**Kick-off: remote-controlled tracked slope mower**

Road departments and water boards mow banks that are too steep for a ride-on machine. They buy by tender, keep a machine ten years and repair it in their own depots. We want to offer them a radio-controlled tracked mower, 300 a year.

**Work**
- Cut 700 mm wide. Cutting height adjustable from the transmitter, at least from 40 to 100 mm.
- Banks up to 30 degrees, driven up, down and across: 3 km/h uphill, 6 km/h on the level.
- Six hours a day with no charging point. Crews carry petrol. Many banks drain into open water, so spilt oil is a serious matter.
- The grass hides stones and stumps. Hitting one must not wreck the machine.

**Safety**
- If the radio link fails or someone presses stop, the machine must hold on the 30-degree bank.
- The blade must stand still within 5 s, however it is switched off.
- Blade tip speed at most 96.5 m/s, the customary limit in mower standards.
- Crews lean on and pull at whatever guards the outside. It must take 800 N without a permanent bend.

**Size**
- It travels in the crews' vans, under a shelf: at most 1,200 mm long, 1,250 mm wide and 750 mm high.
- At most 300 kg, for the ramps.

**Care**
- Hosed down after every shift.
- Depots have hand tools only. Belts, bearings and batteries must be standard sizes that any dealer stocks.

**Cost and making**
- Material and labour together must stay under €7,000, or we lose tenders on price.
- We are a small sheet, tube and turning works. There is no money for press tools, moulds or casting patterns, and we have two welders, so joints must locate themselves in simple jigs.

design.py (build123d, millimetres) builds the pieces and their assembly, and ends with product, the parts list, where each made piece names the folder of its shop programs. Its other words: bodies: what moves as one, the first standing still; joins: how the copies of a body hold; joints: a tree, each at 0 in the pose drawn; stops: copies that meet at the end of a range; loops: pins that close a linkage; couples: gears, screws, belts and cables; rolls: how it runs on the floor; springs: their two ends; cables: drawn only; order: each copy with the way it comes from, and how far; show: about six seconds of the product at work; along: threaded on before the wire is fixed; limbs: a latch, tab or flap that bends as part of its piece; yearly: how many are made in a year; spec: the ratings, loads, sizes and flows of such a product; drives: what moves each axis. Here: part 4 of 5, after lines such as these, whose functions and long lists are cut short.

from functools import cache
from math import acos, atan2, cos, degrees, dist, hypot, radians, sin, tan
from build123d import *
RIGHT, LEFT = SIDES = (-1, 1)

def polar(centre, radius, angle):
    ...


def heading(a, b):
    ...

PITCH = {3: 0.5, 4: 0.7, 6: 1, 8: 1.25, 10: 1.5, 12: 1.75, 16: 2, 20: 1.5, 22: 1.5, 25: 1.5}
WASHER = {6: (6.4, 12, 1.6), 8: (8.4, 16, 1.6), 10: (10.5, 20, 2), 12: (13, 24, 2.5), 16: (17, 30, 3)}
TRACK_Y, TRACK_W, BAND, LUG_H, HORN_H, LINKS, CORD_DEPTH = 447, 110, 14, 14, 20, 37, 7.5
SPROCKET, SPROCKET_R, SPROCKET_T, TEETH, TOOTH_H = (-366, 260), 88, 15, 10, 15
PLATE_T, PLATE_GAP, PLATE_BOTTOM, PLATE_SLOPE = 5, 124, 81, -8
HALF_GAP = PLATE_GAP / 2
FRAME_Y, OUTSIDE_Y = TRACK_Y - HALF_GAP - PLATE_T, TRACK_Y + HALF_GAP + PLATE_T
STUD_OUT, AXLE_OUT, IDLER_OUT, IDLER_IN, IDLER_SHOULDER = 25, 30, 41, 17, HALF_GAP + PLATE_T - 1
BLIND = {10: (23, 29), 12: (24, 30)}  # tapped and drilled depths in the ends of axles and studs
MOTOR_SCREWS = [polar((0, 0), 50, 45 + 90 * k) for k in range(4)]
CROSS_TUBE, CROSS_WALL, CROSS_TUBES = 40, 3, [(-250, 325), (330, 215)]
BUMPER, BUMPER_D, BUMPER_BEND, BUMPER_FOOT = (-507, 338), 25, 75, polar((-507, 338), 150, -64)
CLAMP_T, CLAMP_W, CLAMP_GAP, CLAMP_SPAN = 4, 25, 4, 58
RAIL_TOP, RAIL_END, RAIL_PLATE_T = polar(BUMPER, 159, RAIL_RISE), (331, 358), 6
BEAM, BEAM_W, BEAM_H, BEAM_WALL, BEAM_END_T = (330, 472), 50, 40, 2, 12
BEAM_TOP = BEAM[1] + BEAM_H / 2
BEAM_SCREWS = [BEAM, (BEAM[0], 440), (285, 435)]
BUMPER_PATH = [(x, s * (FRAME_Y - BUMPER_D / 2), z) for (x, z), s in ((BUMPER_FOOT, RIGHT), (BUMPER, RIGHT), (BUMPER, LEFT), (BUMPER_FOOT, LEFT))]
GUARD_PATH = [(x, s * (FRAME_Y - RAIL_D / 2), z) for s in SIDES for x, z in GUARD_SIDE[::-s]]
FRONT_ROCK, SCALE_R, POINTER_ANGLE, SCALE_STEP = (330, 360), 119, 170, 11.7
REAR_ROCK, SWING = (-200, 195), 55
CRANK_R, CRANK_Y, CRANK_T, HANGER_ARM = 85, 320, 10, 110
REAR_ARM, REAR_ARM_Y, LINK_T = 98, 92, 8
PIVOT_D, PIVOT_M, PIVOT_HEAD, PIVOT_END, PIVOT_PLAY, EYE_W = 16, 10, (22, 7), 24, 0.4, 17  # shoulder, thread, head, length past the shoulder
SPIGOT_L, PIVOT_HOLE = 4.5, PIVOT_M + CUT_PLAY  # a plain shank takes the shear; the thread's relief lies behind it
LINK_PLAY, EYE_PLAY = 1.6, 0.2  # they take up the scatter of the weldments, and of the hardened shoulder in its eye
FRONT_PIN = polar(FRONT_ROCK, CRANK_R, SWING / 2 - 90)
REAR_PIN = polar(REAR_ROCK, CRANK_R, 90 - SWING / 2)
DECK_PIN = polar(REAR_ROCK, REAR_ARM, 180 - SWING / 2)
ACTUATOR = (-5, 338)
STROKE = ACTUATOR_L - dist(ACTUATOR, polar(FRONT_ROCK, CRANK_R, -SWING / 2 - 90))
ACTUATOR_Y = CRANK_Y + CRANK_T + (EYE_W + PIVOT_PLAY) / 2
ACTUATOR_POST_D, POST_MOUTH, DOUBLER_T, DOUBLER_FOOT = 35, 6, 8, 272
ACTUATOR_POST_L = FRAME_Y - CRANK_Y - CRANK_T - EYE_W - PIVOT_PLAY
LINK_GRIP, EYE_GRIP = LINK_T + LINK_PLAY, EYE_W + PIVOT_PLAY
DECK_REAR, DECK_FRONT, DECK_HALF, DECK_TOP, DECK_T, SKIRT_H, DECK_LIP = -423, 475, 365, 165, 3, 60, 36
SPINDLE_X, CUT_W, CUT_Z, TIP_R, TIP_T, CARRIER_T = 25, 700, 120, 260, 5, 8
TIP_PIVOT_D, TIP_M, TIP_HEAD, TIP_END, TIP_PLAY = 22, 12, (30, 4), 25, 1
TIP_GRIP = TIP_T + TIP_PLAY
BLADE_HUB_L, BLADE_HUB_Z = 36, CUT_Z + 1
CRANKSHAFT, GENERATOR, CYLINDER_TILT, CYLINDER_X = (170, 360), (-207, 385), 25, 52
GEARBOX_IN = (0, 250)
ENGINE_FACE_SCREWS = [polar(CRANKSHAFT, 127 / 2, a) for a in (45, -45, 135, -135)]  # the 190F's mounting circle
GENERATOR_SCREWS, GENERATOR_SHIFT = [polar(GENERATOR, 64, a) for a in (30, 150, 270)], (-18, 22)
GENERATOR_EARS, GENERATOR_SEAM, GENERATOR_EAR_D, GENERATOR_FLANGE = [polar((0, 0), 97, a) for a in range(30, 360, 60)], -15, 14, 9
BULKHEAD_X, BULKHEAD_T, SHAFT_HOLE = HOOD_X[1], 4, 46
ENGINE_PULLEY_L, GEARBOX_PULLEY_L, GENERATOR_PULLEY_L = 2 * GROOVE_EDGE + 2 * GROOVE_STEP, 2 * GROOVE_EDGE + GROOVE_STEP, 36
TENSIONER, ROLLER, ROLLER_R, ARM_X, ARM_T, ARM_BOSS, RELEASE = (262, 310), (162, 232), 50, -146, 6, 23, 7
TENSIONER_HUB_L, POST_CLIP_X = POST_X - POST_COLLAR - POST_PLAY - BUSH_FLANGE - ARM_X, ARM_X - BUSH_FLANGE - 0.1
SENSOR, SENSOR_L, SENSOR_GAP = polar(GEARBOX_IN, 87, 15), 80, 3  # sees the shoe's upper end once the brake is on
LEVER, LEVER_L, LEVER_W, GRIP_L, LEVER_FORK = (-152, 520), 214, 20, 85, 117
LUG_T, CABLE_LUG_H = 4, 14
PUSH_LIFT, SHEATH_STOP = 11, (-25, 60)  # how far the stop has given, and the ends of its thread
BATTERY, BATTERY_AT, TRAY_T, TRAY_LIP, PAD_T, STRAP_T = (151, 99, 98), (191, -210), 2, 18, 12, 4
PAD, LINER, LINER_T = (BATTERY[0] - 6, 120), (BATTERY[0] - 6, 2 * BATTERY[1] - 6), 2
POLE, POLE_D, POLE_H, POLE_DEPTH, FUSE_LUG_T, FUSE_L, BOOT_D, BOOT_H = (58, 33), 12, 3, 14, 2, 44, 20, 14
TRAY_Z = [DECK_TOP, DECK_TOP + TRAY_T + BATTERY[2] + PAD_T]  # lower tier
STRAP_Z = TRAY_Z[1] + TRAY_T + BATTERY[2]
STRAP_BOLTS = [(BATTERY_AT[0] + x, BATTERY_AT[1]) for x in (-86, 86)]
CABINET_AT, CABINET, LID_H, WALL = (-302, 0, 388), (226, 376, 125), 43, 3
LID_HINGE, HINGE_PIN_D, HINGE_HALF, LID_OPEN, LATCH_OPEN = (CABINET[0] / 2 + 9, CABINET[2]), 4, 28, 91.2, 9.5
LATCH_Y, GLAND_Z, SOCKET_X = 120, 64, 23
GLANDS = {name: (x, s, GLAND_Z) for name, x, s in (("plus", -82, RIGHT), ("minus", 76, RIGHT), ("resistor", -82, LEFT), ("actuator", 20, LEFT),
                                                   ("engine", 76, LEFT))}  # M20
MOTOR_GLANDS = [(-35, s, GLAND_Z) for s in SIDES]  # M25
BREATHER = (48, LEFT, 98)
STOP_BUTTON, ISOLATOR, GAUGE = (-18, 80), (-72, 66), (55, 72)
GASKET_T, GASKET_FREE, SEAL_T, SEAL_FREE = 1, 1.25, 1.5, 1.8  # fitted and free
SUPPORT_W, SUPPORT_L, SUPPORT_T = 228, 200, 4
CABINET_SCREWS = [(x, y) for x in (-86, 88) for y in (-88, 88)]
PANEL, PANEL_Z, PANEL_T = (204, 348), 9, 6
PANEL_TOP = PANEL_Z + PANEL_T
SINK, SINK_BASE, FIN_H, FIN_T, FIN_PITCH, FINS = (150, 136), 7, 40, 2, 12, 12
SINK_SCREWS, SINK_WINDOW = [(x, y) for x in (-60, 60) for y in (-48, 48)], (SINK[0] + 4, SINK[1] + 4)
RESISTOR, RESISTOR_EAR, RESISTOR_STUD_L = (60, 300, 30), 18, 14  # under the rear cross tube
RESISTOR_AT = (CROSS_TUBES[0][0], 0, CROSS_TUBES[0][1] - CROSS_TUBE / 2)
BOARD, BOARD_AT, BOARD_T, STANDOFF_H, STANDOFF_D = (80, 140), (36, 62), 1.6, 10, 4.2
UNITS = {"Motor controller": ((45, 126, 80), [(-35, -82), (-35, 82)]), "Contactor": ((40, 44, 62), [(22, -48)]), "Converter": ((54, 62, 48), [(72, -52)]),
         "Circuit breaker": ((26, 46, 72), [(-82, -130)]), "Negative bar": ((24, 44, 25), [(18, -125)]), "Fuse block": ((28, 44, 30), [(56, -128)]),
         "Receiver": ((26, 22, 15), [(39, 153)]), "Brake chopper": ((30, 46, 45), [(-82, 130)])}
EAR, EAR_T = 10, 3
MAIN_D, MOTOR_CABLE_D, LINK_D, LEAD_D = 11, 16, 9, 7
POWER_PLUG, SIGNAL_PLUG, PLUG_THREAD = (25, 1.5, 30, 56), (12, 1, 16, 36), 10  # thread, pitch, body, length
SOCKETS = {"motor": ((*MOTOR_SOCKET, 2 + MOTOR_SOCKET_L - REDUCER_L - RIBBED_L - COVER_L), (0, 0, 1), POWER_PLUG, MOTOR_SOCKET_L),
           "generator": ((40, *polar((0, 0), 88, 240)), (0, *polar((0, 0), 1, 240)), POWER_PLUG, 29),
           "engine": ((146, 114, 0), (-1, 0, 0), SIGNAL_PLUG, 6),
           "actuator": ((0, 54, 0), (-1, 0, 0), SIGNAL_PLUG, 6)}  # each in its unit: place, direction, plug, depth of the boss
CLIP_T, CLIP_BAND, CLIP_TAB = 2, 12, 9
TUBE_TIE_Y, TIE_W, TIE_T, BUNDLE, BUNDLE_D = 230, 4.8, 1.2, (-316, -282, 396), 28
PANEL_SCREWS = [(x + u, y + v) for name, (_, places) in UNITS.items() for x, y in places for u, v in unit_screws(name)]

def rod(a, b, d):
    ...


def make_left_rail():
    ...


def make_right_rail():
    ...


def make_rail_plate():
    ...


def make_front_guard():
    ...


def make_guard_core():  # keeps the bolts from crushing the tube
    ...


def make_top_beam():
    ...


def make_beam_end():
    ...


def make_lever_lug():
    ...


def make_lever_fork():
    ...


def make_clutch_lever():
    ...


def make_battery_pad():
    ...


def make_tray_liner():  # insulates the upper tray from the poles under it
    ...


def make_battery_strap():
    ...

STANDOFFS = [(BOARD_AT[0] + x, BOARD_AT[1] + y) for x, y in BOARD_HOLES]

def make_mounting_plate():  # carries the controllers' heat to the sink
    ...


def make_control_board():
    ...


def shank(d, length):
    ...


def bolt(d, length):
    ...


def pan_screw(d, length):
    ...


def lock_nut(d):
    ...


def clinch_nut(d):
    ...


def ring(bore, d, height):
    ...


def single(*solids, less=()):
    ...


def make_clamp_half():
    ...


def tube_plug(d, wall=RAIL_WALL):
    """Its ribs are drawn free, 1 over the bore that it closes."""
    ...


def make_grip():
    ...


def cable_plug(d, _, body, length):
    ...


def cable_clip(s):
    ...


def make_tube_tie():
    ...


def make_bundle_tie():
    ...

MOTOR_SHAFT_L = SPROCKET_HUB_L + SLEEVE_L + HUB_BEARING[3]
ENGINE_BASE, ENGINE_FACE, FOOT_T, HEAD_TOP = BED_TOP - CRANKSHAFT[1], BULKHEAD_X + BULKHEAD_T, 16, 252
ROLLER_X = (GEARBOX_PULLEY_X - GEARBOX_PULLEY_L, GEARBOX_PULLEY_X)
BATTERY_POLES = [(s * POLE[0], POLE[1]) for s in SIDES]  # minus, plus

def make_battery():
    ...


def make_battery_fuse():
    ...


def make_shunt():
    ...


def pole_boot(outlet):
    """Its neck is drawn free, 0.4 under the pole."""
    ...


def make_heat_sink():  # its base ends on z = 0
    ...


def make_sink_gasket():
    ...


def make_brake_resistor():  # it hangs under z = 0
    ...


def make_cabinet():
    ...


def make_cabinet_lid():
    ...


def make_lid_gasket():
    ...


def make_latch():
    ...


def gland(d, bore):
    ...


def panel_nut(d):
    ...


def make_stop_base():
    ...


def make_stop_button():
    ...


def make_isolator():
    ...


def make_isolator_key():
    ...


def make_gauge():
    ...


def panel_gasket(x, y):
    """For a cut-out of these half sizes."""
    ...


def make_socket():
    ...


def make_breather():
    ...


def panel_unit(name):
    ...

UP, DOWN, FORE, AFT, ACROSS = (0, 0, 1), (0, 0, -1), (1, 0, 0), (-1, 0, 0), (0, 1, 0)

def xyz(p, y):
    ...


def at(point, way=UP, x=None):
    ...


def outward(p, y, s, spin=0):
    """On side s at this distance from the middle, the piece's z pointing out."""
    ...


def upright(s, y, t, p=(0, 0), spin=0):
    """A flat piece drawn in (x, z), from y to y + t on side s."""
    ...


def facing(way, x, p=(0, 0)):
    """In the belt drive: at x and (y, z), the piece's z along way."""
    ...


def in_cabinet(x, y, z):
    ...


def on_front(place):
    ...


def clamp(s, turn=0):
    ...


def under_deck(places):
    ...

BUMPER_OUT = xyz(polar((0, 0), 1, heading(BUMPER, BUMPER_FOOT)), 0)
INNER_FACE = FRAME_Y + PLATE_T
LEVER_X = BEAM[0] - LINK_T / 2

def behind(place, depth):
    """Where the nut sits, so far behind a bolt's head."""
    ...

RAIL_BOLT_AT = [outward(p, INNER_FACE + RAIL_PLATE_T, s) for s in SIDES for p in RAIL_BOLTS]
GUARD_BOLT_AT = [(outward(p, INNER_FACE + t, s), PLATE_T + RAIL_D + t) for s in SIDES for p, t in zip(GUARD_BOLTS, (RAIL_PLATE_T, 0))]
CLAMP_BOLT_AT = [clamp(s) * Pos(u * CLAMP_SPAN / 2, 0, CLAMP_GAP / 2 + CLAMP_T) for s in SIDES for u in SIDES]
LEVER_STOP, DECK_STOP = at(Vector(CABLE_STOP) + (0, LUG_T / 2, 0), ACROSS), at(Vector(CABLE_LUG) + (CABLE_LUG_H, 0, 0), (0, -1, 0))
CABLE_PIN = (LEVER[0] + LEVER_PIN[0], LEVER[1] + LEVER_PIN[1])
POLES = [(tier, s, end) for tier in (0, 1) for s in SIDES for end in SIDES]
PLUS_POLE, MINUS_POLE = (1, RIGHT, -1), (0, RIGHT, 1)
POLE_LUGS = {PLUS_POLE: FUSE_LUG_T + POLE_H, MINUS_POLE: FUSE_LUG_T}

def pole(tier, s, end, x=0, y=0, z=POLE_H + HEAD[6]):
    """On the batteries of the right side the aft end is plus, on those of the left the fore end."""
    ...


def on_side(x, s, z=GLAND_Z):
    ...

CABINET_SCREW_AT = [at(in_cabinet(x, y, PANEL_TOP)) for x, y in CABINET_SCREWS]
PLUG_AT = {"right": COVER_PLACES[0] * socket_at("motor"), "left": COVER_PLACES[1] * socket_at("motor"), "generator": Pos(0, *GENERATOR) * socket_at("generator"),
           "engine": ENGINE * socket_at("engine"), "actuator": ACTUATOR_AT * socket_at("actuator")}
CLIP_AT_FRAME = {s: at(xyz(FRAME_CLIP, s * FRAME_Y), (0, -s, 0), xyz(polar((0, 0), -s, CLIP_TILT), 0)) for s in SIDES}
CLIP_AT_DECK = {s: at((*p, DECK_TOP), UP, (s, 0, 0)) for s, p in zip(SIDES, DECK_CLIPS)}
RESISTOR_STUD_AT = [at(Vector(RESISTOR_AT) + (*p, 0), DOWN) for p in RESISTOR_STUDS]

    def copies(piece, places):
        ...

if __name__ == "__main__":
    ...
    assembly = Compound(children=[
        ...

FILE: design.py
        *copies(make_battery(), [at((BATTERY_AT[0], BATTERY_AT[1] + s * BATTERY[1] / 2, z + TRAY_T), UP, (s, 0, 0)) for z in TRAY_Z for s in SIDES]),  # Battery
        Pos(*BATTERY_AT, TRAY_Z[1] - PAD_T) * make_battery_pad(),  # Battery pad-1
        Pos(*BATTERY_AT, TRAY_Z[1] - LINER_T) * make_tray_liner(),  # Tray liner-1
        Pos(pole(*PLUS_POLE, z=POLE_H)) * Rot(0, 0, -90) * make_battery_fuse(),  # Battery fuse-1
        Pos(pole(*MINUS_POLE, z=POLE_H)) * make_shunt(),  # Shunt-1
        *copies(bolt(6, 12), [Pos(pole(*p, z=POLE_H + POLE_LUGS.get(p, 0))) for p in POLES]),  # Pole screw
        *copies(pole_boot(LINK_D), [Pos(pole(*p, z=0)) for p in POLES[5:]]),  # Pole boot
        Pos(pole(*PLUS_POLE, z=POLE_H + FUSE_LUG_T)) * pole_boot(0),  # Fuse cap-1
        Pos(*BATTERY_AT, STRAP_Z) * make_battery_strap(),  # Battery strap-1
        *copies(single(shank(8, 240)), [at((*p, DECK_TOP - DECK_T - 11), DOWN) for p in STRAP_BOLTS]),  # Strap rod
        *copies(lock_nut(8), under_deck(STRAP_BOLTS) + [at((*p, STRAP_Z + STRAP_T)) for p in STRAP_BOLTS]),  # Strap nut

        outward(BEAM, 0, LEFT) * make_top_beam(),  # Top beam-1
        *copies(make_beam_end(), [upright(s, FRAME_Y - BEAM_END_T, BEAM_END_T) for s in SIDES]),  # Beam end
        *copies(ring(*WASHER[10]), [outward(p, INNER_FACE, s) for s in SIDES for p in BEAM_SCREWS]),  # Beam washer
        *copies(bolt(10, 20), [outward(p, INNER_FACE + WASHER[10][2], s) for s in SIDES for p in BEAM_SCREWS]),  # Beam screw
        facing(FORE, LEVER_X + LINK_T + LINK_PLAY / 2, (LEVER[0], BEAM_TOP)) * make_lever_lug(),  # Lever lug-1
        *copies(make_lever_fork(), [outward((BEAM[0], BEAM_TOP), -LEVER[0] - s * LEVER_FORK - LUG_T / 2, RIGHT) for s in SIDES]),  # Lever fork
        facing(FORE, LEVER_X, LEVER) * make_clutch_lever(),  # Clutch lever-1
        facing(AFT, LEVER_X + LINK_T - 0.5 - 30, CABLE_PIN) * bolt(8, 30),  # Cable screw-1
        facing(AFT, LEVER_X, CABLE_PIN) * lock_nut(8),  # Cable screw nut-1
        at((BEAM[0], LEVER[0] - LEVER_L + GRIP_L - 3, LEVER[1]), (0, -1, 0)) * make_grip(),  # Lever grip-1
        make_right_rail(),  # Right rail-1
        make_left_rail(),  # Left rail-1
        *copies(make_rail_plate(), [upright(s, INNER_FACE, RAIL_PLATE_T) for s in SIDES]),  # Rail plate
        *copies(bolt(10, 25), RAIL_BOLT_AT),  # Rail bolt
        *copies(lock_nut(10), [behind(p, RAIL_PLATE_T + PLATE_T) for p in RAIL_BOLT_AT]),  # Rail nut
        *copies(make_clamp_half(), [clamp(s, turn) for s in SIDES for turn in (0, 180)]),  # Pipe clamp
        *copies(bolt(8, 25), CLAMP_BOLT_AT),  # Clamp bolt
        *copies(lock_nut(8), [behind(p, CLAMP_GAP + 2 * CLAMP_T) for p in CLAMP_BOLT_AT]),  # Clamp nut
        make_front_guard(),  # Front guard-1
        *copies(make_guard_core(), [Pos(end) for end in (GUARD_PATH[0], GUARD_PATH[-1])]),  # Guard core
        *copies(tube_plug(BUMPER_D), [at(end, BUMPER_OUT, ACROSS) for end in (BUMPER_PATH[0], BUMPER_PATH[-1])]),  # Bumper plug
        *copies(bolt(8, 45), [p for p, _ in GUARD_BOLT_AT[::2]]),  # Front guard bolt
        *copies(bolt(8, 40), [p for p, _ in GUARD_BOLT_AT[1::2]]),  # Front guard low bolt
        *copies(lock_nut(8), [behind(p, grip) for p, grip in GUARD_BOLT_AT]),  # Front guard nut
        Pos(CABINET_AT) * make_cabinet(),  # Cabinet-1
        Pos(CABINET_AT) * make_cabinet_lid(),  # Cabinet lid-1
        Pos(CABINET_AT) * make_lid_gasket(),  # Lid gasket-1
        *copies(single(rod((0, 0, -HINGE_HALF), (0, 0, HINGE_HALF), HINGE_PIN_D)), [at(in_cabinet(LID_HINGE[0], s * LATCH_Y, LID_HINGE[1]), ACROSS) for s in SIDES]),  # Hinge pin
        *copies(make_latch(), [Pos(in_cabinet(-CABINET[0] / 2 - 3, s * LATCH_Y, CABINET[2])) for s in SIDES]),  # Lid latch
        *copies(gland(20, 12), [on_side(*p) for p in GLANDS.values()]),  # Cable gland
        *copies(gland(25, 17), [on_side(*p) for p in MOTOR_GLANDS]),  # Motor gland
        *copies(panel_nut(25), [behind(on_side(*p), WALL) for p in MOTOR_GLANDS]),  # Motor gland nut
        on_side(*BREATHER) * make_breather(),  # Breather-1
        *copies(panel_nut(20), [behind(on_side(*p), WALL) for p in [*GLANDS.values(), BREATHER]]),  # Gland nut
        *copies(ring(22, 28, GASKET_FREE), [on_front(p) for p in (STOP_BUTTON, ISOLATOR)]),  # Switch gasket
        *copies(panel_nut(22), [on_front(p) * Pos(0, 0, GASKET_T) for p in (STOP_BUTTON, ISOLATOR)]),  # Switch nut
        on_side(SOCKET_X, RIGHT) * make_socket(),  # Charging socket-1
        on_side(SOCKET_X, RIGHT) * panel_gasket(14, 10),  # Socket gasket-1
        on_front(STOP_BUTTON) * make_stop_base(),  # Stop switch-1
        on_front(STOP_BUTTON) * make_stop_button(),  # Emergency stop button-1
        on_front(ISOLATOR) * make_isolator(),  # Isolator-1
        on_front(ISOLATOR) * Rot(0, 0, 90) * make_isolator_key(),  # Isolator key-1
        on_front(GAUGE) * make_gauge(),  # Battery gauge-1
        on_front(GAUGE) * panel_gasket(27, 13),  # Gauge gasket-1
        Pos(in_cabinet(0, 0, PANEL_Z)) * make_mounting_plate(),  # Mounting plate-1
        Pos(in_cabinet(0, 0, PANEL_Z)) * make_heat_sink(),  # Heat sink-1
        *copies(pan_screw(4, 12), [at(in_cabinet(x, y, PANEL_Z - SINK_BASE), DOWN) for x, y in SINK_SCREWS]),  # Sink screw
        Pos(in_cabinet(0, 0, WALL)) * make_sink_gasket(),  # Sink gasket-1
        *copies(ring(5.7, 16, SEAL_FREE), [Pos(in_cabinet(x, y, PANEL_Z - SEAL_T)) for x, y in CABINET_SCREWS]),  # Sealing washer
        *copies(bolt(6, 30), CABINET_SCREW_AT),  # Cabinet screw
        *copies(lock_nut(6), [behind(p, PANEL_TOP + SUPPORT_T) for p in CABINET_SCREW_AT]),  # Cabinet nut
        *copies(panel_unit("Motor controller"), [Pos(in_cabinet(x, y, PANEL_TOP)) for x, y in UNITS["Motor controller"][1]]),  # Motor controller
        Pos(in_cabinet(*UNITS["Contactor"][1][0], PANEL_TOP)) * panel_unit("Contactor"),  # Contactor-1
        Pos(in_cabinet(*UNITS["Converter"][1][0], PANEL_TOP)) * panel_unit("Converter"),  # Converter-1
        Pos(in_cabinet(*UNITS["Circuit breaker"][1][0], PANEL_TOP)) * panel_unit("Circuit breaker"),  # Circuit breaker-1
        Pos(in_cabinet(*UNITS["Negative bar"][1][0], PANEL_TOP)) * panel_unit("Negative bar"),  # Negative bar-1
        Pos(in_cabinet(*UNITS["Fuse block"][1][0], PANEL_TOP)) * panel_unit("Fuse block"),  # Fuse block-1
        Pos(in_cabinet(*UNITS["Receiver"][1][0], PANEL_TOP)) * panel_unit("Receiver"),  # Receiver-1
        Pos(in_cabinet(*UNITS["Brake chopper"][1][0], PANEL_TOP)) * panel_unit("Brake chopper"),  # Brake chopper-1
        *copies(pan_screw(4, 8), [Pos(in_cabinet(x, y, PANEL_TOP + EAR_T)) for x, y in PANEL_SCREWS]),  # Panel screw
        *copies(ring(3, STANDOFF_D, PANEL_T + STANDOFF_H), [Pos(in_cabinet(x, y, PANEL_Z)) for x, y in STANDOFFS]),  # Standoff
        Pos(in_cabinet(*BOARD_AT, PANEL_TOP + STANDOFF_H)) * make_control_board(),  # Control board-1
        *copies(pan_screw(3, 8), [Pos(in_cabinet(x, y, PANEL_TOP + STANDOFF_H + BOARD_T)) for x, y in STANDOFFS]),  # Board screw
        *copies(single(rod((0, 0, 0), (0, 0, RESISTOR_STUD_L), 6)), RESISTOR_STUD_AT),  # Resistor stud
        Pos(RESISTOR_AT) * make_brake_resistor(),  # Brake resistor-1
        *copies(lock_nut(6), [p * Pos(0, 0, EAR_T) for p in RESISTOR_STUD_AT]),  # Resistor nut
        *copies(cable_plug(*POWER_PLUG), [PLUG_AT[name] for name in ("right", "left", "generator")]),  # Power plug
        *copies(cable_plug(*SIGNAL_PLUG), [PLUG_AT[name] for name in ("actuator", "engine")]),  # Signal plug
        *copies(cable_clip(RIGHT), [CLIP_AT_FRAME[RIGHT], CLIP_AT_DECK[RIGHT]]),  # Cable clip
        *copies(cable_clip(LEFT), [CLIP_AT_FRAME[LEFT], CLIP_AT_DECK[LEFT]]),  # Lead clip
        *copies(clinch_nut(6), [behind(p, t) for places, t in ((CLIP_AT_FRAME, PLATE_T), (CLIP_AT_DECK, DECK_T)) for p in places.values()]),  # Clip nut
        *copies(bolt(6, 12), [p * Pos(0, 0, CLIP_T) for places in (CLIP_AT_FRAME, CLIP_AT_DECK) for p in places.values()]),  # Clip screw
        *copies(make_tube_tie(), [outward(CROSS_TUBES[0], TUBE_TIE_Y, s) for s in SIDES]),  # Tube tie
        Pos(BUNDLE) * Rot(0, 0, -120) * make_bundle_tie(),  # Cable tie-1
    ])

# The product
GREY, DARK, BLACK, ZINC, GOLD, RED = "#b4bbc2 paint", "#2e3138 paint", "#1c1c1e paint", "zinc steel", "#b9a56b paint", "#d23a2c plastic"
STEEL, STRONG, SHAFT_STEEL = "mild steel S235", "structural steel S355", "steel C45"
GEARMOTOR = "BLDC motor 48 V 2000 W 3000 rpm with planetary reducer 15:1, Hall encoder and 10 N m brake"
ENGINE_NAME = "petrol engine 190F, 420 cm3, 11 kW, 3600 rpm, recoil start"
GEARBOX = "bevel gearbox 1:1, 11 kW, taper rollers, oil bath"
GENERATOR_NAME = "permanent-magnet generator 56 V 2500 W with rectifier, running contact and regulator that limits the charging current by a shunt"
ROLLER_NAME = "V-belt tension pulley 100, two grooves B, on ball bearings"
LID = "IP65 enclosure lid with gasket and snap latches"
ACTUATOR_NAME = "linear actuator 12 V 60 W, 3000 N, self-locking screw and limit switches"


def thread(d, a, b, male=False, pitch=None):
    return {"male": male, "d": d, "pitch": pitch or PITCH[d], "from": list(a), "to": list(b)}


def socket_thread(name):
    place, way, (d, pitch, _, _), _ = SOCKETS[name]
    return [thread(d, place, [p + PLUG_THREAD * w for p, w in zip(place, way)], True, pitch)]


def end_thread(hub):
    return [thread(10, (0, 0, hub - 1), (0, 0, hub - 27))]


def made(name, material, finish, **more):
    return {name: {"folder": name.lower().replace(" ", "_"), "material": material, "finish": finish, **more}}


def bought(name, what, finish=None, material=None, grams=None, **more):
    return {name: {key: value for key, value in {"bought": what, "finish": finish, "material": material, "grams": grams, **more}.items() if value}}


PIECES = [
    *(made(name, STEEL, GREY) for name in ("Cross tube", "Post doubler", "Spindle plate", "Cabinet support", "Thrust bar", "Bearing boss", "Fork leg",
        "Fork bridge", "Top beam", "Lever fork", "Height pointer", "Baffle", "Trunnion lug", "Engine bed", "Battery tray", "Battery strap", "Inner plate",
        "Right plate", "Left plate")),
    *(made(name, STEEL, DARK) for name in ("Wheel hub", "Wheel disc", "Wheel rim", "Rail plate", "Rock tube", "Rock sleeve", "Rear arm", "Tie rod", "Belt guard",
        "Guard wall", "Name plate", "Cable lug", "Bulkhead", "Pivot doubler", "Tensioner hub", "Tensioner arm", "Tensioner lever")),
    *(made(name, STEEL, BLACK) for name in ("Idler", "Idler rim", "Idler hub")),
    *(made(name, STRONG, BLACK) for name in ("Sprocket hub", "Blade hub", "Blade carrier")),
    *(made(name, STRONG, DARK) for name in ("Rear rock tube", "Front crank", "Rear crank")), made("Rear lug", STRONG, GREY), made("Lever lug", STRONG, GREY),
    *(made(name, STRONG, DARK) for name in ("Right rail", "Left rail", "Front guard")), made("Bumper", STRONG, GREY),
    *(made(name, STEEL, ZINC) for name in ("Guard core", "Belt keeper", "Brake shoe")), made("Sprocket", "wear steel 450 HB", BLACK),
    made("Tray liner", "rubber EPDM", "black rubber"),
    *(made(name, SHAFT_STEEL, ZINC) for name in ("Spacer ring", "Sprocket sleeve", "Spring seat", "Trunnion")),
    *(made(name, "cast iron", "blackened steel") for name in ("Engine pulley", "Gearbox pulley", "Generator pulley")),
    *(made(name, "alloy steel 42CrMo4", ZINC, threads=[thread(m, (0, 0, -grip - SPIGOT_L), (0, 0, -grip - end), True)])
      for name, grip, m, end in (("Link bolt", LINK_GRIP, PIVOT_M, PIVOT_END), ("Eye pivot", EYE_GRIP, PIVOT_M, PIVOT_END), ("Tip bolt", TIP_GRIP, TIP_M, TIP_END))),
    *(made(name, SHAFT_STEEL, ZINC, threads=[thread(12, (0, 0, HALF_GAP), (0, 0, HALF_GAP + out), True),
        thread(12, (0, 0, -HALF_GAP), (0, 0, BLIND[12][0] - HALF_GAP))])
      for name, out in (("Spacer stud", STUD_OUT), ("Wheel axle", AXLE_OUT))),
    made("Actuator post", STRONG, GREY, threads=[thread(PIVOT_M, (0, 0, POST_MOUTH), (0, 0, ACTUATOR_POST_L + PLATE_T))]),
    made("Idler axle", SHAFT_STEEL, ZINC), made("Adjuster nut", SHAFT_STEEL, ZINC), made("Rock axle", SHAFT_STEEL, ZINC), made("Tensioner post", SHAFT_STEEL, ZINC),
    made("Spring post", SHAFT_STEEL, ZINC), made("Spring eye", STEEL, ZINC), made("End washer", STRONG, ZINC),
    made("Deck", STEEL, GREY), made("Beam end", STEEL, GREY), made("Clutch lever", STEEL, ZINC),
    made("Blade tip", "wear steel 450 HB", BLACK), *(made(name, "rubber EPDM", "black rubber") for name in ("Flap", "Front flap", "Battery pad")),
    made("Hanger spring", "spring steel", GOLD), made("Tensioner spring", "spring steel", ZINC), made("Cable spring", "spring steel", ZINC),
    made("Mounting plate", "aluminium 6061-T6", "aluminium"),
    made("Control board", "FR4", "green plastic"),
    *(bought(name, what, GOLD) for name, what in {
        "Motor screw": "ISO4017 M8x20", "End screw": "ISO4017 M10x25", "Axle screw": "ISO4017 M12x25", "Plate washer": "ISO7089 M12",
        "Plate nut": "ISO7040 M12", "Idler washer": "ISO7089 M16",
        "Idler inner nut": "ISO4035 M16", "Idler nut": "ISO7040 M16", "Rock screw": "ISO4017 M10x20", "Pointer screw": "ISO4017 M6x12",
        "Link nut": "ISO7040 M10", "Eye nut": "ISO7040 M10", "Keeper screw": "ISO4017 M6x12", "Post screw": "ISO4017 M10x20", "Shoe screw": "ISO4017 M6x16",
        "Sheath stop nut": "ISO7040 M8", "Resistor nut": "ISO7040 M6", "Clip screw": "ISO4017 M6x12",
        "Flap screw": "ISO4017 M6x20", "Flap nut": "ISO7040 M6", "Gearbox bolt": "ISO4017 M10x35", "Gearbox nut": "ISO7040 M10", "Tip nut": "ISO7040 M12",
        "Engine bolt": "ISO4017 M10x35",
        "Bulkhead bolt": "ISO4017 M8x20", "Bulkhead nut": "ISO7040 M8", "Bulkhead screw": "ISO4017 M8x20", "Post nut": "ISO7040 M12",
        "Roller screw": "ISO4017 M12x25", "Roller washer": "ISO7089 M12", "Guard screw": "ISO4017 M6x10",
        "Slot washer": "ISO7089 M8", "Cable nut": "ISO4035 M8", "Cable screw": "ISO4017 M8x30", "Cable screw nut": "ISO7040 M8",
        "Front guard low bolt": "ISO4017 M8x40",
        "Strap rod": "ROD M8x240", "Strap nut": "ISO7040 M8", "Beam washer": "ISO7089 M10", "Beam screw": "ISO4017 M10x20", "Rail bolt": "ISO4017 M10x25",
        "Rail nut": "ISO7040 M10",
        "Clamp bolt": "ISO4017 M8x25", "Clamp nut": "ISO7040 M8", "Front guard bolt": "ISO4017 M8x45", "Front guard nut": "ISO7040 M8",
        "Cabinet screw": "ISO4017 M6x30",
        "Cabinet nut": "ISO7040 M6", "Generator screw": "ISO4017 M6x20", "Spring eye screw": "ISO4017 M10x20", "Lever bolt": "ISO4017 M6x20",
            "Lever nut": "ISO7040 M6"}.items()),
    *(bought(name, what) for name, what in {
        "Hanger nut": "ISO7040 M16", "Adjuster rod": "ROD M16x110", "Panel screw": "ISO7045 M4x8", "Board screw": "ISO7045 M3x8", "Standoff": "STANDOFF M3x16",
        "Guard nut": "CLINCH M6", "Keeper nut": "CLINCH M6", "Clip nut": "CLINCH M6", "Pole screw": "ISO4017 M6x12", "Sink screw": "ISO7045 M4x12",
        "Sensor nut": "ISO4035 M12x1"}.items()),
    *(bought(f"{name} bearing {race}", f"ball bearing {size}-2RS C3", "steel", "steel", grams * part)
        for name, size, grams in (("Wheel", 6204, 110), ("Hub", 6205, 130)) for race, part in (("inner", 0.3), ("outer", 0.7))),
    bought("Cable adjuster", "Bowden cable adjuster M8 x 28", ZINC, "steel", threads=[thread(8, (0, 0, 12), (0, 0, -16), True)]),
    bought("Sheath stop", "Bowden cable adjuster M8 x 85", ZINC, "steel", threads=[thread(8, *((0, 0, z) for z in SHEATH_STOP), True)]),
    bought("Cable bellows", "Bowden cable bellows for an M8 adjuster", "black rubber", "rubber EPDM"),
    bought("Engine nut", "DIN 6923 serrated flange nut M10", GOLD, "steel", threads=[thread(10, (0, 0, 0), (0, 0, 10))]),
    bought("Lug nut", "DIN 928 square weld nut M10", GREY, STEEL, threads=[thread(10, (0, 0, 0), (0, 0, 8))]),
    bought("Resistor stud", "ISO 13918 weld stud M6 x 14", "steel", STEEL, threads=[thread(6, (0, 0, 0), (0, 0, RESISTOR_STUD_L), True)]),
    bought("Post circlip", "DIN 471 circlip 20", "blackened steel", "spring steel"),
    bought("Brake lining", "woven brake lining 4 x 10, for bonding", "#7a6a52 plastic", "bakelite"),
    bought("Clutch sensor", "inductive proximity switch M12 x 80, 4 mm, PNP, 10 to 30 V, 200 mA, IP67", "chrome", "brass", 35,
           threads=[thread(12, (0, 0, 0), (0, 0, SENSOR_L), True, 1)]),
    bought("Idler lock washer", "DIN 25201 wedge-locking washer pair M16, large", ZINC, "steel"),
    bought("Bumper plug", "ribbed tube plug 25 x 2.5", "black plastic", "TPE"), bought("Rock washer", "ISO 7093 wide washer M10", GOLD, "steel"),
    bought("Deck plug", "ribbed blanking plug 30 for a 26 hole", "black plastic", "TPE"),
    bought("Flap washer", "ISO 7093 wide washer M6", GOLD, "steel"), bought("Cable washer", "ISO 7093 wide washer M8", GOLD, "steel"),
    bought("Key", "DIN 6885 parallel key 8 x 7 x 32", "steel", "steel"),
    bought("Adjuster circlip", "DIN 471 circlip 24", "blackened steel", "spring steel", flexible=True),
    bought("Rock bush", "self-lubricating flanged bronze bush 20 x 23 x 20", "bronze", "bronze"),
    bought("Hub cap", "bearing end cap 52 x 7", "black rubber", "rubber NBR"),
    bought("Hanger bolt", "DIN 444 eye bolt M16 x 180", ZINC, "steel", threads=[thread(16, (0, 0, -30), (0, 0, -180), True)]),
    bought("Pipe clamp", "DIN 3567 pipe clamp half for 25 tube", DARK, STEEL), bought("Lever grip", "push-on handle grip for 20 x 8 bar", "black rubber", "rubber"),
    bought("Track", "rubber track 110 x 60 x 37 with steel cords and cores", "#2b2b2c rubber", "rubber", 8500),
    bought("Generator belt", "cogged V-belt AX 41, datum length 1071", "black rubber", "rubber"),
    bought("Blade belt", "cogged clutching V-belt BX 32 with aramid cord, datum length 859", "black rubber", "rubber"),
    bought("Reducer case", GEARMOTOR, BLACK, "aluminium", 2300, threads=[thread(8, (x, y, 0), (x, y, -20)) for x, y in MOTOR_SCREWS]),
    bought("Reducer output", GEARMOTOR, "steel", "steel", 1800, threads=end_thread(MOTOR_SHAFT_L)), bought("Output bearing", GEARMOTOR, "steel", "steel", 290),
    bought("Motor housing", GEARMOTOR, "aluminium", "aluminium", 1000), bought("Motor stator", GEARMOTOR, "copper", "steel", 2200),
    bought("Motor rotor", GEARMOTOR, "steel", "steel", 1300),
    bought("Rotor bearing", GEARMOTOR, "steel", "steel", 65), bought("Hall encoder", GEARMOTOR, "green plastic", "FR4", 15),
    bought("Motor brake", GEARMOTOR, ZINC, "steel", 1200),
    bought("Motor cover", GEARMOTOR, BLACK, "aluminium", 250, threads=socket_thread("motor")), bought("Motor tie bolt", GEARMOTOR, ZINC, "steel", 28),
    bought("Engine crankcase", ENGINE_NAME, "aluminium", "aluminium", 14500,
           threads=[thread(8, (ENGINE_FACE, y - CRANKSHAFT[0], z - CRANKSHAFT[1]), (ENGINE_FACE + 20, y - CRANKSHAFT[0], z - CRANKSHAFT[1]))
               for y, z in ENGINE_FACE_SCREWS]),
    bought("Engine crankshaft", ENGINE_NAME, "steel", "steel", 8000, threads=end_thread(ENGINE_PULLEY_L)), bought("Valve cover", ENGINE_NAME, ZINC, "steel", 300),
    bought("Silencer", ENGINE_NAME, "#262628 paint", "steel", 2600), bought("Air cleaner", ENGINE_NAME, "#222226 plastic", "PP", 900),
    bought("Carburettor", ENGINE_NAME, "aluminium", "aluminium", 500),
    bought("Fuel tank", ENGINE_NAME, "#ebe7cf paint", "steel", 2200), bought("Fuel cap", ENGINE_NAME, "#5c9bc8 paint", "steel", 100),
    bought("Fan shroud", ENGINE_NAME, "#b01822 paint", "steel", 2400, threads=socket_thread("engine")), bought("Spark plug cap", ENGINE_NAME, "black rubber", "silicone", 30),
    bought("Gearbox case", GEARBOX, DARK, "cast iron", 4600), bought("Gearbox input", GEARBOX, "steel", "steel", 1100, threads=end_thread(GEARBOX_PULLEY_L)),
    bought("Blade spindle", GEARBOX, "steel", "steel", 1000, threads=end_thread(BLADE_HUB_L)),
    bought("Generator case", GENERATOR_NAME, "aluminium", "aluminium", 1200,
           threads=[thread(8, (ENGINE_FACE, y - GENERATOR[0], z - GENERATOR[1]), (ENGINE_FACE + 17, y - GENERATOR[0], z - GENERATOR[1])) for y, z in GENERATOR_SCREWS]
           + [thread(6, (GENERATOR_SEAM, *p), (GENERATOR_SEAM - 16, *p)) for p in GENERATOR_EARS]),
    bought("Generator cover", GENERATOR_NAME, "#24242a paint", "aluminium", 3800, threads=socket_thread("generator")),
    bought("Generator rotor", GENERATOR_NAME, "steel", "steel", 3000, threads=end_thread(GENERATOR_PULLEY_L)),
    bought("Roller stud", ROLLER_NAME, ZINC, "steel", 150, threads=[thread(12, (0, 0, 0), (0, 0, 28))]),
    bought("Roller", ROLLER_NAME, ZINC, "steel", 1300),
    bought("Actuator case", ACTUATOR_NAME, "#232326 paint", "aluminium", 1700, threads=socket_thread("actuator")),
    bought("Actuator rod", ACTUATOR_NAME, "chrome", "steel", 500),
    bought("Battery", "sealed lead-acid battery 12 V 12 Ah", "#202022 plastic", "ABS", 3900,
           threads=[thread(6, (*p, BATTERY[2] + POLE_H), (*p, BATTERY[2] + POLE_H - POLE_DEPTH)) for p in BATTERY_POLES]),
    bought("Battery fuse", "sealed bolt-on terminal fuse 58 V 150 A", RED, "PA6", 45), bought("Fuse cap", "terminal cap M6, closed", "red rubber", "rubber EPDM"),
    bought("Pole boot", "terminal boot M6, straight", "black rubber", "rubber EPDM"), bought("Shunt", "sealed bolt-on battery shunt 150 A 50 mV", "black plastic", "PA6", 60),
    bought("Brake resistor", "aluminium-cased brake resistor 600 W 2.2 ohm, IP65", "aluminium", "aluminium", 850),
    bought("Brake chopper", "brake chopper 48 V 30 A, switching at 58 V", "aluminium", "aluminium", 110),
    bought("Heat sink", "extruded heat sink 150 x 136 x 47, 0.35 K/W", "black paint", "aluminium 6063-T6"),
    bought("Sink gasket", "self-adhesive foam gasket for a 154 x 140 cut-out", "black rubber", "foam"),
    *(bought(name, what, "black plastic", "PA6", grams, threads=[thread(d, (0, 0, 0), (0, 0, PLUG_THREAD + 1), False, pitch)]) for name, what, grams, (d, pitch, _, _) in (
        ("Power plug", "keyed cable plug M25, 3 x 50 A and 9 signal pins, IP67", 60, POWER_PLUG), ("Signal plug", "keyed cable plug M12, L-coded, 16 A, IP67", 20, SIGNAL_PLUG))),
    bought("Cable clip", "DIN 3016 rubber-lined cable clip 22", ZINC, "steel", 14), bought("Lead clip", "DIN 3016 rubber-lined cable clip 7", ZINC, "steel", 6),
    bought("Tube tie", "cable tie 4.8 x 200, UV-proof", "black plastic", "PA6", flexible=True), bought("Cable tie", "cable tie 4.8 x 120", "white plastic", "PA6", flexible=True),
    bought("Cabinet", "IP65 enclosure base 376 x 226 x 125", "#c9cad2 plastic", "ASA", 950), bought("Cabinet lid", LID, "#c9cad2 plastic", "ASA", 450),
    bought("Lid latch", LID, "#d8dedb plastic", "PA6", 15), bought("Lid gasket", LID, "black rubber", "foam", 5),
    bought("Cable gland", "cable gland M20", "#dcdce0 plastic", "PA6", 12, threads=[thread(20, (0, 0, 0), (0, 0, -WALL - 7), True)]),
    bought("Motor gland", "cable gland M25", "#dcdce0 plastic", "PA6", 18, threads=[thread(25, (0, 0, 0), (0, 0, -WALL - 7), True)]),
    bought("Motor gland nut", "gland lock nut M25 x 1.5", "#dcdce0 plastic", "PA6", 3, threads=[thread(25, (0, 0, 0), (0, 0, 5))]),
    bought("Breather", "membrane vent M20", "#dcdce0 plastic", "PA6", 8, threads=[thread(20, (0, 0, 0), (0, 0, -WALL - 7), True)]),
    bought("Hinge pin", "stainless hinge pin 4 x 56 for the enclosure", "steel", "stainless steel 304"),
    bought("Sealing washer", "sealing washer M6, 16 x 1.8", "black rubber", "rubber EPDM"),
    bought("Gland nut", "gland lock nut M20 x 1.5", "#dcdce0 plastic", "PA6", 2, threads=[thread(20, (0, 0, 0), (0, 0, 5))]),
    bought("Switch nut", "panel nut M22 x 1.5", "brass", "brass", 8, threads=[thread(22, (0, 0, 0), (0, 0, 5))]),
    bought("Charging socket", "panel charging socket 60 V 10 A", "black plastic", "PA6", 20),
    bought("Battery gauge", "battery gauge 48 V", "#303234 plastic", "ABS", 25),
    bought("Switch gasket", "flat gasket 22 x 28", "black rubber", "rubber EPDM"),
    bought("Gauge gasket", "panel gasket for a 54 x 26 meter cut-out", "black rubber", "rubber EPDM"),
    bought("Socket gasket", "panel gasket for a 28 x 20 cut-out", "black rubber", "rubber EPDM"),
    bought("Stop switch", "emergency stop button 22 mm, latching, 2 NC, 10 A", "black plastic", "PA6", 50,
        threads=[thread(22, (0, 0, -WALL), (0, 0, 9), True), thread(8, (0, 0, 9), (0, 0, 20), True)]),
    bought("Emergency stop button", "mushroom head 40 for the emergency stop", "#e0604c plastic", "PA6", 15, threads=[thread(8, (0, 0, 9), (0, 0, 21))]),
    bought("Isolator", "battery isolator switch 60 V 150 A", "black plastic", "PA6", 110, threads=[thread(22, (0, 0, -WALL), (0, 0, 9), True)]),
    bought("Isolator key", "push-on isolator knob", RED, "PA6", 15),
    bought("Motor controller", "BLDC motor controller 48 V 60 A with brake output", "aluminium", "aluminium", 650),
    bought("Contactor", "DC contactor 60 V 150 A, coil 12 V", "black plastic", "PA6", 330),
    bought("Converter", "DC converter 48 V to 12 V 30 A 360 W, isolated", "aluminium", "aluminium", 300),
    bought("Circuit breaker", "DC circuit breaker 60 V 125 A", "white plastic", "PA6", 170),
    bought("Negative bar", "covered stud bar 60 V 150 A", "black plastic", "PA6", 60),
    bought("Fuse block", "blade fuse block 58 V with two fuses of 10 A", "black plastic", "PA6", 40),
    bought("Receiver", "radio receiver 2.4 GHz, 5 V, serial output, fail-safe, sold as a set with its paired hand transmitter", "black plastic", "ABS", 15)]


def n(name, *numbers):
    return [f"{name}-{k}" for k in numbers or (1,)]


def share(name, each, k):
    """The k-th set of so many copies."""
    return n(name, *range(each * (k - 1) + 1, each * k + 1))


def ones(*names, k=1):
    return [f"{name}-{k}" for name in names]


def shaft_end_parts(k):
    return ones("Key", "End washer", "End screw", k=k)


def rings(k):
    return ones("Wheel bearing inner", "Wheel bearing outer", k=k)


def joined(how, *pairs):
    """Each pair: two lists of copies; one copy on either side stands for all."""
    return [[a, b, how] for left, right in pairs for a, b in zip(left * (len(right) if len(left) == 1 else 1), right * (len(left) if len(right) == 1 else 1))]


def put(names, way=None, travel=60, **more):
    return {"put": names, **({"from": list(way), "travel": travel} if way else {}), **more}


def moved(names, *path):
    return {"put": names, "path": [list(move) for move in path]}


def group(name, *steps):
    return {"group": name, "steps": list(steps)}


def hinge(name, on, moves, point, axis, **more):
    return {"name": name, "type": "hinge", "on": on, "moves": moves, "at": list(point), "axis": list(axis), **more}


def way_of(place, sign=1):
    return [round(sign * v, 4) for v in Plane(place).z_dir]


HANDS = [(1, RIGHT, "right"), (2, LEFT, "left")]
MOTOR_PARTS = ("Reducer case", "Reducer output", "Output bearing", "Motor housing", "Motor stator", "Motor rotor", "Hall encoder", "Motor brake", "Motor cover")
ENGINE_PARTS = ones("Engine crankcase", "Valve cover", "Silencer", "Air cleaner", "Carburettor", "Fuel tank", "Fuel cap", "Fan shroud", "Spark plug cap")

bodies = {
    "frame": n("Inner plate"),
    "front rocker": n("Rock tube") + n("Rock bush", 1, 2) + n("Front crank", 1, 2) + n("Height pointer", 1, 2) + share("Pointer screw", 4, 1)
        + ones("Link bolt", "Link nut") + n("Eye pivot", 1, 2, 3) + n("Eye nut", 1, 2, 3),
    "rear rocker": ones("Rear rock tube", "Rear crank") + ones("Link bolt", "Link nut", k=2) + n("Rock sleeve", 1, 2) + n("Rock bush", 3, 4) + n("Rear arm", 1, 2),
    "tie rod": n("Tie rod"), "actuator": ones("Actuator case", "Signal plug"), "actuator rod": n("Actuator rod"),
    "deck": ones("Deck", "Spindle plate", "Baffle", "Engine bed", "Flap", "Front flap", "Gearbox case", "Bulkhead", "Pivot doubler", "Belt keeper", "Generator case",
                 "Generator cover", "Generator belt", "Tensioner post", "Post nut", "Post circlip", "Tensioner spring", "Spring post", "Post screw", "Spring eye",
                 "Spring eye screw", "Clutch sensor", "Belt guard", "Guard wall", "Name plate", "Cable lug", "Cable spring",
                 "Battery pad", "Battery strap", "Tray liner", "Battery fuse", "Fuse cap", "Shunt")
        + ENGINE_PARTS + n("Link bolt", 3, 4) + n("Clip nut", 3, 4) + n("Clip screw", 3, 4) + n("Power plug", 3)
        + ones("Signal plug", "Cable clip", "Lead clip", k=2) + [copy for name, count in {
            "Rear lug": 2, "Lug nut": 2, "Trunnion lug": 4, "Flap washer": 14, "Flap screw": 14, "Flap nut": 14, "Guard nut": 4, "Guard screw": 4, "Gearbox bolt": 4,
            "Gearbox nut": 4, "Engine bolt": 4, "Engine nut": 4, "Bulkhead bolt": 4, "Bulkhead nut": 4, "Bulkhead screw": 7, "Slot washer": 3, "Keeper nut": 2,
            "Keeper screw": 2, "Sensor nut": 2, "Generator screw": 6, "Blade belt": 2, "Battery tray": 2, "Battery": 4, "Pole screw": 8, "Pole boot": 3, "Strap rod": 2,
            "Strap nut": 4, "Deck plug": 4}.items() for copy in share(name, count, 1)],
    "crankshaft": ones("Engine crankshaft", "Engine pulley") + shaft_end_parts(3),
    "gearbox input": ones("Gearbox input", "Gearbox pulley") + shaft_end_parts(4),
    "generator rotor": ones("Generator rotor", "Generator pulley") + shaft_end_parts(5),
    "blade": ones("Blade spindle", "Blade hub", "Blade carrier") + shaft_end_parts(6) + n("Tip bolt", 1, 2) + n("Tip nut", 1, 2),
    "tensioner": ones("Tensioner hub", "Tensioner arm", "Tensioner lever", "Roller stud", "Roller washer", "Roller screw", "Brake shoe", "Brake lining")
        + n("Rock bush", 5, 6) + n("Shoe screw", 1, 2) + n("Lever bolt", 1, 2) + n("Lever nut", 1, 2),
    "sheath stop": ones("Sheath stop", "Sheath stop nut", "Cable washer") + n("Cable nut", 3, 4),
    "roller": n("Roller"), "clutch lever": ones("Clutch lever", "Lever grip", "Cable screw", "Cable screw nut"),
    "lid": ones("Cabinet lid", "Lid gasket"), **{f"{hand} latch": n("Lid latch", k) for k, _, hand in HANDS}}

joints = [
    *(hinge(f"{hand} track", "frame", f"{hand} sprocket", xyz(SPROCKET, s * TRACK_Y), ACROSS) for _, s, hand in HANDS),
    hinge("actuator swing", "frame", "actuator", xyz(ACTUATOR, -ACTUATOR_Y), ACROSS),
    {"name": "lift", "type": "slide", "on": "actuator", "moves": "actuator rod", "at": xyz(FRONT_PIN, -ACTUATOR_Y),
        "axis": xyz(polar((0, 0), 1, heading(ACTUATOR, FRONT_PIN)), 0), "range": [-round(STROKE, 1), 0]},
    hinge("front rock", "frame", "front rocker", xyz(FRONT_ROCK, 0), ACROSS), hinge("rear rock", "frame", "rear rocker", xyz(REAR_ROCK, 0), ACROSS),
    hinge("tie", "front rocker", "tie rod", xyz(FRONT_PIN, CRANK_Y + CRANK_T + LINK_T / 2), ACROSS),
    hinge("deck pivot", "rear rocker", "deck", xyz(DECK_PIN, REAR_ARM_Y + LINK_T / 2), ACROSS),
    hinge("engine", "deck", "crankshaft", (0, *CRANKSHAFT), FORE), hinge("gearbox input", "deck", "gearbox input", (BULKHEAD_X, *GEARBOX_IN), FORE),
    hinge("generator", "deck", "generator rotor", (-45, *GENERATOR), FORE), hinge("blade", "deck", "blade", (SPINDLE_X, 0, DECK_TOP), UP),
    hinge("clutch lever", "frame", "clutch lever", (BEAM[0], *LEVER), AFT, range=[0, 180]),
    # The lid leans on the name plate while the deck is up; its latches are toggles that draw it down on the gasket
    hinge("lid", "frame", "lid", in_cabinet(LID_HINGE[0], 0, LID_HINGE[1]), ACROSS, range=[0, LID_OPEN], after={f"{hand} latch": LATCH_OPEN for _, _, hand in HANDS},
          holds_by=ones("Lid latch", "Cabinet")),
    *(hinge(f"{hand} latch", "lid", f"{hand} latch", in_cabinet(-CABINET[0] / 2 - 0.5, s * LATCH_Y, CABINET[2] + 8), ACROSS, range=[0, LATCH_OPEN],
    holds_by=[f"Lid latch-{k}", "Cabinet lid-1"])
      for k, s, hand in HANDS),
    hinge("tensioner", "deck", "tensioner", (ARM_X + TENSIONER_HUB_L / 2, *TENSIONER), FORE),
    {"name": "sheath stop", "type": "slide", "on": "deck", "moves": "sheath stop", "at": tuple(DECK_STOP.position), "axis": way_of(DECK_STOP), "range": [0, PUSH_LIFT]},
    hinge("roller", "tensioner", "roller", (sum(ROLLER_X) / 2, *ROLLER), FORE)]
loops = [{"between": ["actuator rod", "front rocker"], "at": xyz(FRONT_PIN, -ACTUATOR_Y), "axis": ACROSS},
         {"between": ["tie rod", "rear rocker"], "at": xyz(REAR_PIN, CRANK_Y + CRANK_T + LINK_T / 2), "axis": ACROSS}]
# The blade belts drive only while the cable holds the roller against them; once the lever is thrown they slip and the shoe stops the blade in 4.5 s.
# The lever's pin moves on a circle and the sheath's stop gives, so the tensioner does not follow the lever evenly
couples = [{"follows": "gearbox input", "drive": "engine", "between": ["Gearbox pulley-1", "Engine pulley-1"], "belt": "Blade belt-1"},
           {"follows": "generator", "drive": "engine", "between": ["Generator pulley-1", "Engine pulley-1"], "belt": "Generator belt-1"},
           {"follows": "roller", "drive": "engine", "between": ["Roller-1", "Engine pulley-1"], "belt": "Blade belt-1"},
           {"follows": "blade", "drive": "gearbox input", "ratio": 1, "between": ["Blade spindle-1", "Gearbox input-1"], "unit": True},
           {"follows": "tensioner", "drive": "clutch lever", "ratio": -RELEASE / 180, "cable": True},
           {"follows": "sheath stop", "drive": "clutch lever", "ratio": PUSH_LIFT / 180, "cable": True}]
drives = [{"joint": "lift", "by": ["Actuator case-1", "Actuator rod-1"], "rated": 3000, "peak": 4000, "speed": 7, "brake": True},
          {"joint": "engine", "by": ["Engine crankcase-1", "Engine crankshaft-1"], "rated": 24, "peak": 26, "speed": 3600 * 6}]

# All welds are MIG fillets, made in jigs before coating. Screws in tapped holes are set with medium thread lock.
joins = joined("weld", (n("Cross tube"), n("Inner plate", 1, 2)), (n("Cross tube", 2), n("Inner plate", 1, 2)), (n("Bumper"), n("Inner plate", 1, 2)),
    (n("Cabinet support"), n("Cross tube")),
               (n("Thrust bar", 1, 2), n("Inner plate", 1, 2)), (ones("Actuator post", "Post doubler"), n("Inner plate")),
               (n("Bearing boss", 1, 2), ones("Right plate", "Left plate")),
               (n("Sprocket", 1, 2), n("Sprocket hub", 1, 2)), *((n("Adjuster rod", k) + share("Fork leg", 2, k), n("Fork bridge", k)) for k in (1, 2)),
               (n("Front crank", 1, 2), n("Rock tube")),
               (n("Rear crank") + n("Rear arm", 1, 2) + n("Rock sleeve", 1, 2), n("Rear rock tube")), (n("Lug nut", 1, 2), n("Rear lug", 1, 2)),
               (n("Pivot doubler"), n("Bulkhead")), (n("Resistor stud", 1, 2), n("Cross tube")),
               (share("Idler", 4, 1), share("Idler rim", 4, 1)), *((share("Idler", 2, k), n("Idler hub", k)) for k in (1, 2)),
               (ones("Baffle", "Spindle plate", "Engine bed", "Battery tray") + n("Rear lug", 1, 2) + share("Trunnion lug", 4, 1), n("Deck")),
               (n("Blade hub"), n("Blade carrier")), (n("Tensioner hub"), n("Tensioner arm")), (ones("Guard wall", "Name plate"), n("Belt guard")),
               (n("Cable lug"), n("Name plate")),
               (n("Beam end", 1, 2) + n("Lever lug") + n("Lever fork", 1, 2), n("Top beam")), (ones("Right rail", "Left rail"), n("Rail plate", 1, 2)),
               (ones("Right rail", "Left rail"), n("Pipe clamp", 1, 3)),
               (share("Wheel disc", 8, 1), share("Wheel rim", 8, 1)), *((share("Wheel disc", 2, k), n("Wheel hub", k)) for k in range(1, 5)))
joins += joined("press", (n("Hub bearing outer", 1, 2), n("Bearing boss", 1, 2)), (n("Hub cap", 1, 2), n("Bearing boss", 1, 2)),
    (n("Rock bush", 1, 2), n("Rock tube")), (n("Rock bush", 3, 4), n("Rock sleeve", 1, 2)), (n("Rock bush", 5, 6), n("Tensioner hub")),
                (share("Guard nut", 4, 1) + n("Clip nut", 3, 4), n("Deck")), (n("Clip nut", 1, 2), n("Inner plate", 1, 2)), (n("Keeper nut", 1, 2), n("Bulkhead")),
                (n("Pole boot", 1, 2, 3), n("Battery", 3, 4, 4)), (n("Fuse cap"), n("Battery fuse")), (n("Cable bellows"), n("Cable adjuster")),
                (n("Hinge pin", 1, 2), n("Cabinet")),
                (n("Bumper plug", 1, 2), n("Bumper")), (n("Deck plug", 1, 3), n("Spindle plate")), (n("Deck plug", 2, 4), n("Deck")),
                (n("Lever grip"), n("Clutch lever")), (n("Isolator key"), n("Isolator")), (share("Standoff", len(STANDOFFS), 1), n("Mounting plate")),
                *((share("Wheel bearing outer", 2, k + 1), [hub]) for k, hub in enumerate(share("Wheel hub", 4, 1) + n("Idler hub", 1, 2))))
joins += joined("tie", (n("Tube tie", 1, 2), n("Cross tube")))
joins += joined("glue", (n("Tray liner"), n("Battery tray", 2)), (n("Battery pad"), n("Tray liner")), (n("Brake lining"), n("Brake shoe")),
                (n("Sink gasket"), n("Cabinet")))
joins += joined("clamp", (share("Pipe clamp", 4, 1), n("Bumper")))
joins += joined("snap", (ones("Battery gauge", "Charging socket"), n("Cabinet")), (n("Adjuster circlip", 1, 2), n("Adjuster nut", 1, 2)),
                (n("Post circlip"), n("Tensioner post")))

order = [put(n("Cross tube")), put(n("Inner plate"), (0, -1, 0)), put(n("Cross tube", 2) + n("Bumper"), ACROSS), put(n("Inner plate", 2), ACROSS),
    put(n("Cabinet support"), UP),
         put(n("Post doubler"), ACROSS), put(n("Actuator post"), ACROSS), put(n("Thrust bar"), (0, -1, 0)), put(n("Thrust bar", 2), ACROSS),
         put(n("Resistor stud", 1, 2), DOWN), put(n("Bumper plug", 1, 2), BUMPER_OUT, 12), put(n("Clip nut"), (0, -1, 0)), put(n("Clip nut", 2), ACROSS)]
running_gear = []
